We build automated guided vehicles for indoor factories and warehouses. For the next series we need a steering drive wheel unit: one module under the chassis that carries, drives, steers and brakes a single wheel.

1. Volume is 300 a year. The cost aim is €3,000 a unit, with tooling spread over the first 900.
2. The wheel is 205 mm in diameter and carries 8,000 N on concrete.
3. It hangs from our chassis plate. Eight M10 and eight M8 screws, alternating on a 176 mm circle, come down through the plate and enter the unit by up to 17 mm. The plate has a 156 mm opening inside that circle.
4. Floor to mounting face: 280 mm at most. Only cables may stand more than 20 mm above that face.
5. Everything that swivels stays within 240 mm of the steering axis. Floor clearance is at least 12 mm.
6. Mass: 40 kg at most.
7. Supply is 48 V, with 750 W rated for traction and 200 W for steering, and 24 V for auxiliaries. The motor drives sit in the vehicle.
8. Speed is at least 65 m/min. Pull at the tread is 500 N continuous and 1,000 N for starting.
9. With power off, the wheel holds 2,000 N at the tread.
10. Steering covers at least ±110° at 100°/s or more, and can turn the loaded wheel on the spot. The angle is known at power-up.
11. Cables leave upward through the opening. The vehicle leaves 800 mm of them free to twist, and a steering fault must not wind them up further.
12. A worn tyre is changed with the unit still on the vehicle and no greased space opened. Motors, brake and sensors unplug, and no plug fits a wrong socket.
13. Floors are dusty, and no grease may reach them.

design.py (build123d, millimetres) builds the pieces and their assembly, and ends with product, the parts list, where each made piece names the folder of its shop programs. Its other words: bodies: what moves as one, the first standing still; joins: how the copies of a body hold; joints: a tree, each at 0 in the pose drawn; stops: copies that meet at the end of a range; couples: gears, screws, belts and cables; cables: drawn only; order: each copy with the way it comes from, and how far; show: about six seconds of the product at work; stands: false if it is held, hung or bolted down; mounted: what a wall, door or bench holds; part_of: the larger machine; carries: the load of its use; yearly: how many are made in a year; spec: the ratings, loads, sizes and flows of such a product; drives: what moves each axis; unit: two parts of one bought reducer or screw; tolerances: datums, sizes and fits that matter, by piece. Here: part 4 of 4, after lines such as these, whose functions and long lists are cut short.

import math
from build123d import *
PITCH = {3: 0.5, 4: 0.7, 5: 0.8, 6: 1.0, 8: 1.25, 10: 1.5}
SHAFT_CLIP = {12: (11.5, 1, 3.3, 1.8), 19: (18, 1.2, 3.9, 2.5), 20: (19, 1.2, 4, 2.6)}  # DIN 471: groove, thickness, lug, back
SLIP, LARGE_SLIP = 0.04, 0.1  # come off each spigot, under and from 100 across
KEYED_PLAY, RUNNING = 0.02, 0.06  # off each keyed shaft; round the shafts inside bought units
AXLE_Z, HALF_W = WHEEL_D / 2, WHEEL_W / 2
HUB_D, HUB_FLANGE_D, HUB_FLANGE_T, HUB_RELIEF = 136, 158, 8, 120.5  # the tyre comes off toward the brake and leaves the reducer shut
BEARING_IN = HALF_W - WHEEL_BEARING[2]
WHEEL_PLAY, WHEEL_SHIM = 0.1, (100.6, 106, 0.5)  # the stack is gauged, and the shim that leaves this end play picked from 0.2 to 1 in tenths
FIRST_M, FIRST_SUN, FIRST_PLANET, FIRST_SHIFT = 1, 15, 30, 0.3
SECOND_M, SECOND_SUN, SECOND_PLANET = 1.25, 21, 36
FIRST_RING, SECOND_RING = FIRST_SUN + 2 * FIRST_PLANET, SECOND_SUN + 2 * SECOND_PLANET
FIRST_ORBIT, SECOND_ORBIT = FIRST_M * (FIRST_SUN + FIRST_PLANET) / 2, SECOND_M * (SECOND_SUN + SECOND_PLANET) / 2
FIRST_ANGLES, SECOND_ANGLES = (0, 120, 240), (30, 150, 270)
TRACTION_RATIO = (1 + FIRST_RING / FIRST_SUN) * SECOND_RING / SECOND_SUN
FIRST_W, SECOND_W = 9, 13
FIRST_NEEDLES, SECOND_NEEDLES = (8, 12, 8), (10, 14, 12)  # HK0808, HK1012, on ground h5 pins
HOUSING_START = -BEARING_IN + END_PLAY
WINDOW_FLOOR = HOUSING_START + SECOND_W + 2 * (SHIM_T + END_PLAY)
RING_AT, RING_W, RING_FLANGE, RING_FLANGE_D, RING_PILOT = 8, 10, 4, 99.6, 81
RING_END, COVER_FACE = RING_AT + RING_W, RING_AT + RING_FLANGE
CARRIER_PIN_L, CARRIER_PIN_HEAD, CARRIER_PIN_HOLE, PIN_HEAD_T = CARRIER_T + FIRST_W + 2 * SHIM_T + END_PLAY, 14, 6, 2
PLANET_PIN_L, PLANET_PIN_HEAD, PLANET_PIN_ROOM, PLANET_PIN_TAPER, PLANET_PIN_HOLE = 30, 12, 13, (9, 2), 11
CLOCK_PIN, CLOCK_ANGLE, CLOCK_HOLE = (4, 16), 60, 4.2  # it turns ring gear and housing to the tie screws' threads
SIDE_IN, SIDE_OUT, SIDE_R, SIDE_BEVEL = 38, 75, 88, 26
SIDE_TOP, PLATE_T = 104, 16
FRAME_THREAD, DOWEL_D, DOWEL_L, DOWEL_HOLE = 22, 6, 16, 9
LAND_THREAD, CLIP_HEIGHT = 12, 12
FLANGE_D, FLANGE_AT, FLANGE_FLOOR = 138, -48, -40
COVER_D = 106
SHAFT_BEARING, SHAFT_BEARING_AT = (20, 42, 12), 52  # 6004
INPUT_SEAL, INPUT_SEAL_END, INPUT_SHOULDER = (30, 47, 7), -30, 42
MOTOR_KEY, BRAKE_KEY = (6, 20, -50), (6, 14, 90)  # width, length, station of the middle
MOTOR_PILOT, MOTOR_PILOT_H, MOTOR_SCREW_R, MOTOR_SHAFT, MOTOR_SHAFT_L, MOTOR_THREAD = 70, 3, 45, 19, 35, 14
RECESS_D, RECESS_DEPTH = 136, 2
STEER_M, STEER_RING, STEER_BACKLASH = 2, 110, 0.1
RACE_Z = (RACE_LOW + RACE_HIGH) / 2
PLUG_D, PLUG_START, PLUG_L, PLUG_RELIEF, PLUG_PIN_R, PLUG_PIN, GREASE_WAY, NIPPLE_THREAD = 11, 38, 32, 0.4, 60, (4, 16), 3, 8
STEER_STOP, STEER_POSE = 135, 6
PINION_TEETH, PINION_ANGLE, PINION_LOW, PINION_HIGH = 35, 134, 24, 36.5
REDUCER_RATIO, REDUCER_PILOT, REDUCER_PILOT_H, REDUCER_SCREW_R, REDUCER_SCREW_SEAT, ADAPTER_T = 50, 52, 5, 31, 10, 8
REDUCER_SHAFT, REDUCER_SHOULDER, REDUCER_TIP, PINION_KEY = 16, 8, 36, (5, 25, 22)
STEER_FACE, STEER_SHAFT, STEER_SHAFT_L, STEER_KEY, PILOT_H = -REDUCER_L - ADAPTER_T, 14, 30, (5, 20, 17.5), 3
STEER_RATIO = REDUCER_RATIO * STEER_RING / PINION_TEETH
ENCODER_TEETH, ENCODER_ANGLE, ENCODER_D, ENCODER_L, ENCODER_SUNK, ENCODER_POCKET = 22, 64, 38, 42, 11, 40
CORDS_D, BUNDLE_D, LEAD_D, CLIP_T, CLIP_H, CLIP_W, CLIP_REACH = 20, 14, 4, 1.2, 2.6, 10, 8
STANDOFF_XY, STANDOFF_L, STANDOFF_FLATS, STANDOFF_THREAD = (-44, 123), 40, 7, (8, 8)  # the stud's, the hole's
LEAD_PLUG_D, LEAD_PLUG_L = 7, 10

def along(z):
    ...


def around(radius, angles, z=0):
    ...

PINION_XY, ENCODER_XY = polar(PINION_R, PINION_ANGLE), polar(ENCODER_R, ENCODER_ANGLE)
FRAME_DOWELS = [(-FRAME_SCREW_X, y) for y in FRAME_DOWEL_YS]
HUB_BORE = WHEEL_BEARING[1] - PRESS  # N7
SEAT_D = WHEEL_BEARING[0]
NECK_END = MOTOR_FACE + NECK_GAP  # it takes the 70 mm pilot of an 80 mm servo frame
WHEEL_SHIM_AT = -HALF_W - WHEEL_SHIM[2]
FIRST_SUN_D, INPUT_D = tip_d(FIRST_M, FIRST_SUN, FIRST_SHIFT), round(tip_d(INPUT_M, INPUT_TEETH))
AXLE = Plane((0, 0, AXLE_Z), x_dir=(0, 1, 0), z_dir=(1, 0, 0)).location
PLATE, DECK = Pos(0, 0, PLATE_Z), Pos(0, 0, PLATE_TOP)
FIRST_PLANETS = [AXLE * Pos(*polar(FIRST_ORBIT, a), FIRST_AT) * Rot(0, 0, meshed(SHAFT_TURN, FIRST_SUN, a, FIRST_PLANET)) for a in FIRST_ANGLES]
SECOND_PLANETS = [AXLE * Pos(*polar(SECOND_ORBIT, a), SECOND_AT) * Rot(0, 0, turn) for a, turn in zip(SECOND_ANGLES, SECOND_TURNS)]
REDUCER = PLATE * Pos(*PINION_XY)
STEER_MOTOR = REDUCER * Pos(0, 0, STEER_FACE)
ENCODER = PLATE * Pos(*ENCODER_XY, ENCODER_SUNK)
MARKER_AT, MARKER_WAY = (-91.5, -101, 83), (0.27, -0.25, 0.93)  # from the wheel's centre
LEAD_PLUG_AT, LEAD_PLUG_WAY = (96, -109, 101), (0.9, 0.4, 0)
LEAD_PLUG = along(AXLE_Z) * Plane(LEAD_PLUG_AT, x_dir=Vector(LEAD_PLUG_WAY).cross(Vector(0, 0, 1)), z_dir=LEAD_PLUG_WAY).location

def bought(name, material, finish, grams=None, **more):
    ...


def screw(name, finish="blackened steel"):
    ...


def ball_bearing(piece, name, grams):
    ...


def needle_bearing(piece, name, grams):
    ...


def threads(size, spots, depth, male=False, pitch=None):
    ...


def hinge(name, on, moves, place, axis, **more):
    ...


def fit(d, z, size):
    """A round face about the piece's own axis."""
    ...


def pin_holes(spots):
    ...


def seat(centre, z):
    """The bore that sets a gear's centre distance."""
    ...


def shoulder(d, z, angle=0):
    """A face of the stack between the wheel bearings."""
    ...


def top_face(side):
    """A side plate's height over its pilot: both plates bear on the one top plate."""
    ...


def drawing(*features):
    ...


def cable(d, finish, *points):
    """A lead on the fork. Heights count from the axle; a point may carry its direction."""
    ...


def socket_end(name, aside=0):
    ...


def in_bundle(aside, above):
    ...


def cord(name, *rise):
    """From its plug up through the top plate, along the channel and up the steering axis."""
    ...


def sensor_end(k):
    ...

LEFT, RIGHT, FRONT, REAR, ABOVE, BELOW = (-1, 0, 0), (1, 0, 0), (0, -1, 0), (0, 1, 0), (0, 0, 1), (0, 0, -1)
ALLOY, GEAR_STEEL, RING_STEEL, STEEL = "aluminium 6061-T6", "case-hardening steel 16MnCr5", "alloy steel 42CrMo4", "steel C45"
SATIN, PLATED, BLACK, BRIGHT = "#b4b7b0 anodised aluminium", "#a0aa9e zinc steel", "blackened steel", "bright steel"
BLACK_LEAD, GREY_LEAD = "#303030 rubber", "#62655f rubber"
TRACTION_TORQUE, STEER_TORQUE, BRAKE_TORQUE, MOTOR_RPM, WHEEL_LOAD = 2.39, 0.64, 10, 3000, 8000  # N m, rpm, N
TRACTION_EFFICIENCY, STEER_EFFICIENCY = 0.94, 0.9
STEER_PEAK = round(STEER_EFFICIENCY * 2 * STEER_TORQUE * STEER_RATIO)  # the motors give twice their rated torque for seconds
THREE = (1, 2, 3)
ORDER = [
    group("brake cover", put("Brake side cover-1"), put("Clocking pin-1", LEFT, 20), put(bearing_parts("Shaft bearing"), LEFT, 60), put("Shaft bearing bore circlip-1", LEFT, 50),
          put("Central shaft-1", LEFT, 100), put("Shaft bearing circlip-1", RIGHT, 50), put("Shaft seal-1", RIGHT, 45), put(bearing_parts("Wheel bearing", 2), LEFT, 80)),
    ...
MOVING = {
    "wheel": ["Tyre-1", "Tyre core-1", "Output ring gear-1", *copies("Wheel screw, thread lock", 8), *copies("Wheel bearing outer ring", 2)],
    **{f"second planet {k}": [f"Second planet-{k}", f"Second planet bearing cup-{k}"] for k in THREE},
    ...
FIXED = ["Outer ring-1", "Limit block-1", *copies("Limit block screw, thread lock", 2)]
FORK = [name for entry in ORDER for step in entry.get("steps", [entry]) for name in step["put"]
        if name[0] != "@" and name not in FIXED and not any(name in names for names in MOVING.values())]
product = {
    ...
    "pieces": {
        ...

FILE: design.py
        "Clip standoff": bought("male-female hexagon standoff M4 x 40 + 8, 7 across flats, brass", "brass", "brass", 14.4,
                                threads=threads(4, [along(-1.5 * PITCH[4])], STANDOFF_THREAD[0] - 1.5 * PITCH[4], True) + threads(4, [along(STANDOFF_L)], STANDOFF_THREAD[1])),
        "Standoff nut, thread lock": screw("ISO4032 M4", "zinc steel"),
        **{piece: bought(f"nylon P-clip {d} mm, 10 wide, M4, black", "PA6", "black plastic", grams, flexible=True) for piece, d, grams in (
            ("Cord clip", CORDS_D, 1.5), ("Bundle clip", BUNDLE_D, 1.2), ("Lead clip", LEAD_D, 0.55))},
        "Lead marker": bought("cable marker tag 27 x 14", "PVC", "white plastic", 0.3),
        "Plug marker": bought("self-adhesive cable marker tag 22 x 8", "PVC", "white plastic", 0.15),
        "Lead plug": bought("in-line plug and socket, 3 pins, keyed, 30 V 2 A", "PA6", "light grey plastic", 2),
        **ball_bearing("Wheel bearing", "thin section bearing 61820-2RS, 100 x 125 x 13, radial, 18.3 kN", 310),
        **ball_bearing("Shaft bearing", "ball bearing 6004-2RS, 20 x 42 x 12", 68),
        **needle_bearing("First planet bearing", "drawn cup needle bearing HK0808, 8 x 12 x 8", 2.7),
        **needle_bearing("Second planet bearing", "drawn cup needle bearing HK1012, 10 x 14 x 12", 4.8),
        "Ball": {"bought": "BALL 10"},
        "Shaft seal": bought("rotary shaft seal 20 x 35 x 7, type A, nbr", "rubber", "black rubber", 10),
        "Input seal": bought("rotary shaft seal 30 x 47 x 7, type A, nbr", "rubber", "black rubber", 15),
        "Grease nipple": bought("grease nipple M6, DIN 71412 C, 90 degrees", "zinc steel", "zinc steel", 8.3, threads=threads(6, [Pos()], 5.5, True)),
        **{piece: bought(f"hardened dowel pin {d} m6 x {length}, steel, ISO 8734", "hardened steel, 60 HRC", "ground steel") for piece, (d, length) in (
            ("Plug pin", PLUG_PIN), ("Frame dowel", (DOWEL_D, DOWEL_L)), ("Clocking pin", CLOCK_PIN))},
        **{piece: bought(f"parallel key DIN6885 A {key[0]} x {key[0]} x {key[1]}, steel C45", STEEL, BRIGHT) for piece, key in (
            ("Motor key", MOTOR_KEY), ("Brake key", BRAKE_KEY), ("Pinion key", PINION_KEY), ("Steering key", STEER_KEY))},
        **{piece: bought(f"shaft circlip DIN 471 {d} x {SHAFT_CLIP[d][1]}", "spring steel", "blackened spring steel", flexible=True) for piece, d in (
            ("Shaft bearing circlip", 20), ("Brake hub circlip", 19), ("Sun circlip", INPUT_D))},
        "Shaft bearing bore circlip": bought("bore circlip DIN 472 42 x 1.75", "spring steel", "blackened spring steel", flexible=True),
        **{piece: bought(f"shim ring {size}, steel, DIN 988", "steel strip, cold rolled", "steel") for piece, size in (
            ("First planet shim", "8 x 14 x 0.5"), ("Second planet shim", "10 x 16 x 0.5"), ("Sun shim", "12 x 18 x 1"))},
        "Spring washer": bought("spring lock washer M10, DIN 7980, square section, 10.2 x 16 x 2.5", "spring steel", BLACK, 2),
        "Brake washer": bought("spring lock washer M5, DIN 7980, square section, 5.1 x 8.8 x 1.6", "spring steel", BRIGHT, 0.5),
        "Pinion washer": bought("large or penny washer M5, 25 x 1.5, steel", "steel", BLACK),
        "Ring screw": screw("ISO4762 M10x45"),
        **{piece: screw("ISO4762 M8x25") for piece in ("Frame screw, thread lock", "Flange screw, thread lock", "Cover screw, thread lock")},
        "Side screw, thread lock": screw("ISO4762 M8x40"),
        "Tie screw, thread lock": screw("ISO4762 M6x70"),
        "Wheel screw, thread lock": screw("ISO4762 M6x20"),
        **{f"{place} screw, thread lock": screw("ISO4762 M5x20") for place in ("Traction motor", "Steering reducer", "Guard")},
        **{f"{place} screw, thread lock": screw("ISO4762 M5x16") for place in ("Brake", "Bracket", "Coupling")},
        **{f"{place} screw, thread lock": screw("ISO4762 M4x12") for place in ("Steering motor", "Holder")},
        "Clip screw, thread lock": screw("ISO4762 M4x10"),
        "Sensor screw, thread lock": screw("ISO4762 M3x12"),
        "Encoder screw, thread lock": screw("ISO4762 M3x10"),
        "Limit block screw, thread lock": screw("ISO10642 M5x12"),
        "Stop block screw, thread lock": screw("ISO10642 M4x20"),
        "Cross piece screw, thread lock": screw("ISO10642 M4x12"),
        "Pinion screw, thread lock": screw("ISO7380 M5x10"),
        "Encoder set screw, thread lock": screw("ISO4026 M4x6"),
        "Grease plug, thread lock": {**screw("ISO4026 M5x6", "brass"), "material": "brass"},
    },
    "bodies": {"chassis": FIXED, "fork": FORK, **MOVING},  # balls, spacers and needles, which roll on between their rings, go with one ring
    "joins": [
        ["Tyre-1", "Tyre core-1", "overmould"],
        ["Carrier-1", "Second sun-1", "press"],
        ["Plug pin-1", "Inner ring-1", "press"],
        ["Clocking pin-1", "Brake side cover-1", "press"],
        ["Shaft seal-1", "Brake side cover-1", "press"],  # both are drawn as fitted: each is sold 0.2 over its bore, with its lip 1 under the shaft
        ["Input seal-1", "Motor side cover-1", "press"],
        ["Shaft bearing inner ring-1", "Central shaft-1", "press"],
        ["Coupling-1", "Traction motor rotor-1", "clamp"],
        ["Plug marker-1", "Lead plug-1", "glue"],
        *[[f"Wheel bearing outer ring-{k}", "Output ring gear-1", "press"] for k in (1, 2)],
        *[[f"Stop buffer-{k}", "Stop block-1", "press"] for k in (1, 2)],
        *[[f"Frame dowel-{k}", "Motor side plate-1", "press"] for k in (1, 2)],
        *[[f"Carrier pin-{k}", "Carrier-1", "press"] for k in THREE],
        *[[f"Planet pin-{k}", "Reducer housing-1", "press"] for k in THREE],
        *[[f"{stage} planet bearing cup-{k}", f"{stage} planet-{k}", "press"] for stage in ("First", "Second") for k in THREE],
    ],
    "joints": [
        hinge("steering", "chassis", "fork", DECK * along(RACE_Z), ABOVE, range=[STEER_POSE - STEER_STOP, STEER_POSE + STEER_STOP]),
        hinge("traction", "fork", "wheel", AXLE, RIGHT),
        *[hinge(f"second planet {k}", "fork", f"second planet {k}", SECOND_PLANETS[k - 1] * along(SECOND_W / 2), RIGHT) for k in THREE],
        hinge("traction rotor", "fork", "traction rotor", AXLE, RIGHT),
        hinge("carrier", "fork", "carrier", AXLE, RIGHT),
        *[hinge(f"first planet {k}", "carrier", f"first planet {k}", FIRST_PLANETS[k - 1] * along(FIRST_W / 2), RIGHT) for k in THREE],
        hinge("pinion", "fork", "pinion", REDUCER, ABOVE),
        hinge("steering rotor", "fork", "steering rotor", STEER_MOTOR, ABOVE),
        hinge("encoder gear", "fork", "encoder gear", ENCODER, ABOVE),
    ],
    "stops": [{"joint": "steering", "at": STEER_POSE - STEER_STOP, "between": ["Limit block-1", "Stop buffer-1"]},
              {"joint": "steering", "at": STEER_POSE + STEER_STOP, "between": ["Limit block-1", "Stop buffer-2"]}],
    "couples": [
        *[{"follows": f"second planet {k}", "drive": "traction", "ratio": SECOND_RING / SECOND_PLANET, "between": [f"Second planet-{k}", "Output ring gear-1"]} for k in THREE],
        {"follows": "carrier", "drive": "second planet 1", "ratio": -SECOND_PLANET / SECOND_SUN, "between": ["Second sun-1", "Second planet-1"]},
        *[{"follows": f"first planet {k}", "drive": "carrier", "ratio": -FIRST_RING / FIRST_PLANET, "between": [f"First planet-{k}", "Fixed ring gear-1"]} for k in THREE],
        {"follows": "traction rotor", "drive": "first planet 1", "ratio": -(FIRST_SUN + FIRST_RING) / FIRST_SUN * FIRST_PLANET / FIRST_RING, "between": ["Central shaft-1", "First planet-1"]},
        {"follows": "pinion", "drive": "steering", "ratio": STEER_RING / PINION_TEETH, "between": ["Steering pinion-1", "Outer ring-1"]},
        {"follows": "steering rotor", "drive": "pinion", "ratio": REDUCER_RATIO, "between": ["Steering reducer input-1", "Steering reducer output-1"], "unit": True},
        {"follows": "encoder gear", "drive": "steering", "ratio": STEER_RING / ENCODER_TEETH, "between": ["Encoder gear-1", "Outer ring-1"]},
    ],
    # Turning on the spot under the full load takes 57 to 131 N m, by the floor: more than rated on a good floor, but well under the peak,
    # and a quarter turn is over in a second. A rolling wheel takes far less.
    "drives": [
        {"joint": "steering", "by": ["Steering motor stator-1", "Steering motor rotor-1"], "rated": round(STEER_EFFICIENCY * STEER_TORQUE * STEER_RATIO), "peak": STEER_PEAK,
         "speed": int(6 * MOTOR_RPM / STEER_RATIO), "brake": False},
        {"joint": "traction", "by": ["Traction motor stator-1", "Traction motor rotor-1"], "rated": round(TRACTION_EFFICIENCY * TRACTION_TORQUE * TRACTION_RATIO),
         "peak": round(TRACTION_EFFICIENCY * 2 * TRACTION_TORQUE * TRACTION_RATIO), "speed": int(6 * MOTOR_RPM / TRACTION_RATIO), "brake": True},
    ],

    # The servo drives, fuses, contactor and stop button are the vehicle's. Each motor, brake and sensor comes with its socket potted on its lead,
    # and leaves the shelf by one nut. Eight cords run from the shelf through the slewing bearing, on the steering axis, and are clipped there.
    # They go on to the vehicle's drives, and twist 135 degrees each way over the first 800, which it leaves free; they are drawn to the clip
    # 48 V from the vehicle's battery, 26 A rated, 52 A for 3 s; the stop button opens the contactor of both drives and drops the brake.
    #   traction motor, 19.9 A, 40 A for 3 s (which warm its cores by 4 K): traction drive, 50 A socket, 4 x 2.5 mm2 thin-wall cores in a sleeve;
    #     its thermistor by a lead of its own to the socket of its encoder
    #   steering motor, 5.7 A, 11.4 A peak: steering drive, M12 T socket for 12 A, 4 x 0.75 mm2
    #   the fourth core of each bonds the motor's case, and with it the frame, to the drive
    # 24 V from the vehicle's converter, 1.3 A.
    #   brake, 1.04 A: brake output of the traction drive, M8 B socket, 2 x 0.5 mm2, varistor across the coil
    #   two limit sensors, 15 mA each, normally closed: limit inputs of the steering drive, M8 sockets of 3 pins (left) and 4 (right), 3 x 0.2 mm2
    #   angle encoder, 50 mA: the vehicle's CAN bus, M12 socket of 5 pins, shielded pairs
    # 5 V from each drive, 0.2 A: that motor's encoder, M12 sockets of 12 pins (traction) and 8 (steering), shielded pairs.
    "cables": [
        cable(7, BLACK_LEAD, (-103, -46.5, 0, RIGHT), (-88, -47, -5.5), (-79.5, -46.5, -20.5), (-79.5, -39.5, -42), (-81.5, -23, -52), (-83.5, 20, -50.5), (-78, 56, -49), (-60.5, 90, -47.5),
              in_bundle(3, 0), (-47, 144, -50), (-24.5, 153.5, -48), (-6.5, 152.5, -37), socket_end("Traction")),
        cable(LEAD_D, BLACK_LEAD, (-114, -46, -10, BELOW), (-122, -42, -29), (-131, -26, -43), (-121, 10, -46), (-92, 42, -52), (-68, 76, -58), in_bundle(0, -4.7),
              (-45, 156, -57), (0, 165, -55), (30, 160, -38), socket_end("Traction encoder", 3.5)),
        cable(6, BLACK_LEAD, (-171, -40, -9, BELOW), (-170, -33.5, -30.5), (-165.5, -17.5, -43.5), (-149, 10, -44), (-99, 41.5, -44.5), (-71.5, 77, -42.5), in_bundle(-3.5, 0),
              (-50, 158, -50), (0, 170, -48), (25, 162, -35), socket_end("Traction encoder", -2.5)),
        cable(LEAD_D, GREY_LEAD, sensor_end(0), (-64, -75.5, 115.5), (-70.5, -78.5, 112), (-75, -86.5, 107.5), (-79, -98.5, 101.5), (-84, -103, 94.5), (*MARKER_AT, [-v for v in MARKER_WAY]),
              (-95, -90, 60), (-94, -79, 42), (-92, -68, 25), (-93, -59, 8), (-95, -50, -15), (-101, -29, -40), (-100, 5, -43), (-90, 42, -41), (-67.5, 70, -40.5), in_bundle(-0.5, 4.7),
              (-50, 160, -41), (-30, 177, -30), socket_end("Left limit")),
        cable(LEAD_D, GREY_LEAD, sensor_end(1), (64.5, -75.5, 115), (72, -80, 112), (75.5, -89.5, 108), (78, -103, 104.5), (86, -109.5, 102), (*LEAD_PLUG_AT, LEAD_PLUG_WAY)),
        cable(LEAD_D, GREY_LEAD, (*(along(-AXLE_Z) * LEAD_PLUG * along(LEAD_PLUG_L)).position, LEAD_PLUG_WAY), (114.5, -92, 101), (114.5, -30, 101), (114, 70, 100.8, REAR), (109, 89.5, 100.5),
              (89, 96, 97), (60, 91, 70.5), (53.5, 91.2, CLIP_HEIGHT, BELOW), (51.5, 103, -32), (42.5, 156, -37), (28, 175.5, -28), socket_end("Right limit")),
        cable(LEAD_D, BLACK_LEAD, (104, 64, 0, REAR), (92, 115, -18), (55, 172, -34), (22, 187, -34), socket_end("Brake")),
        cable(6, BLACK_LEAD, (-89.7, 139.3, -14, RIGHT), (-79, 138.5, -17), (-57.5, 135, -34), (-38, 130.5, -31), socket_end("Steering")),
        cable(6, BLACK_LEAD, (-100.7, 144.3, -42, REAR), (-94, 160, -41.5), (-76.5, 167.5, -40), (-55, 163, -37.5), (-40, 159, -28.5), socket_end("Steering encoder")),
        cable(5, BLACK_LEAD, (*ENCODER_XY, 73, BELOW), (65.5, 120.5, -11.5), (60, 122, -25.5), (47, 124.5, -31), (34.5, 127, -26), socket_end("Bus")),
        cord("Traction", (0, 143, 92), (0, 126, 106)), cord("Brake", (1, 172, 72), (3, 147, 104)),
        *[cord(name, (side * 25, 131, 77), (side * 16, 126, 100)) for name, side in (("Steering", -1), ("Bus", 1))],
        *[cord(name, (side * 28, 152, 78), (side * 12, 138, 102)) for name, side in (("Steering encoder", -1), ("Traction encoder", 1))],
        *[cord(name, (side * 21, 170, 70), (side * 13, 146, 103)) for name, side in (("Left limit", -1), ("Right limit", 1))],
    ],
    "order": ORDER,
    "tolerances": {
        "Top plate": drawing(fit(RECESS_D, PLATE_T - 1, "H8"), seat(PINION_XY, REDUCER_PILOT_H / 2), seat(ENCODER_XY, (ENCODER_SUNK + PLATE_T) / 2),
                             *pin_holes([Pos(x, y, DOWEL_HOLE / 2) for x, y in FRAME_DOWELS])),
        "Inner ring": drawing(fit(RECESS_D - LARGE_SLIP, 0, "js7")),
        "Motor side plate": drawing(fit(FLANGE_D, -SIDE_IN - 4, "H8"), top_face(-1), *pin_holes([Pos(y, SIDE_TOP - DOWEL_HOLE / 2, x) for x, y in FRAME_DOWELS])),
        "Brake side plate": drawing(fit(COVER_D, SIDE_IN + 4, "H8"), top_face(1)),
        "Motor side cover": drawing(fit(FLANGE_D - LARGE_SLIP, -SIDE_IN - 4, "js8"), fit(SEAT_D, 4 - HALF_W, "h6"), fit(INPUT_SEAL[1], INPUT_SEAL_END - 4, "H8"),
                                    fit(MOTOR_PILOT, NECK_END + 2, "H7"), *pin_holes(around(SECOND_ORBIT, SECOND_ANGLES, HOUSING_START - 4)),
                                    shoulder(SEAT_D + 2, WHEEL_SHIM_AT), shoulder(SEAT_D - 4, HOUSING_START)),
        "Brake side cover": drawing(fit(COVER_D - LARGE_SLIP, SIDE_IN + 4, "js8"), fit(SEAT_D, HALF_W - 4, "h6"), fit(SEAT_D - KEYED_PLAY, COVER_FACE + 4, "h6"),
                                    fit(RING_PILOT, COVER_FACE + 4, "H7"), fit(SHAFT_BEARING[1], SHAFT_BEARING_AT + 4, "H7"),
                                    shoulder(SEAT_D + 2, HALF_W + WHEEL_PLAY), shoulder(SEAT_D - 4, COVER_FACE)),
        "Reducer housing": drawing(fit(SEAT_D, RING_AT + 4, "H7"), *pin_holes(around(SECOND_ORBIT, SECOND_ANGLES, WINDOW_FLOOR + 4)),
                                   shoulder(SEAT_D - 4, RING_AT), shoulder(2 * SECOND_ORBIT, HOUSING_START, SECOND_ANGLES[0] + 60)),
        "Fixed ring gear": drawing(fit(RING_PILOT - SLIP, RING_W - 3, "js7"), shoulder(SEAT_D - 4, 0), shoulder(SEAT_D - 4, RING_FLANGE)),
        "Output ring gear": drawing(fit(HUB_D - LARGE_SLIP, 0, "js8"), *[fit(HUB_BORE, side * (HALF_W - 4), "JS7") for side in (-1, 1)],
                                    *[shoulder(HUB_RELIEF + 2, side * BEARING_IN) for side in (-1, 1)]),
        "Planet pin": drawing(fit(SECOND_NEEDLES[0], -PLANET_PIN_L / 2, "h5")),
        "Carrier pin": drawing(fit(FIRST_NEEDLES[0], CARRIER_PIN_L - FIRST_W / 2, "h5")),
    },
    "carries": [{"on": ["Tyre-1"], "newtons": WHEEL_LOAD, "way": list(ABOVE)}],
    # The watts are the motors' rated outputs and the 24 V loads. The loads: the brake's stop, the steering's peak and a sideways skid.
    "spec": {"grams": 33000, "volts": 48, "watts": 980, "rpm": MOTOR_RPM, "mates": [["Outer ring-1", "PCD 176"]],
             "loads": [{"joint": "traction", "newton_metres": round(BRAKE_TORQUE * TRACTION_RATIO)}, {"joint": "steering", "newton_metres": STEER_PEAK},
                       {"on": "Tyre-1", "newtons": WHEEL_LOAD / 2, "way": list(RIGHT), "at": [0, 0, 0]}]},
    "show": [{"move": {"traction": 360}, "seconds": 1.5, "steady": True}, {"move": {"steering": 120, "traction": 720}, "seconds": 1.5},
             {"move": {"steering": -110, "traction": 1080}, "seconds": 2}, {"move": {"steering": 0, "traction": 1440}, "seconds": 1.5}],
}
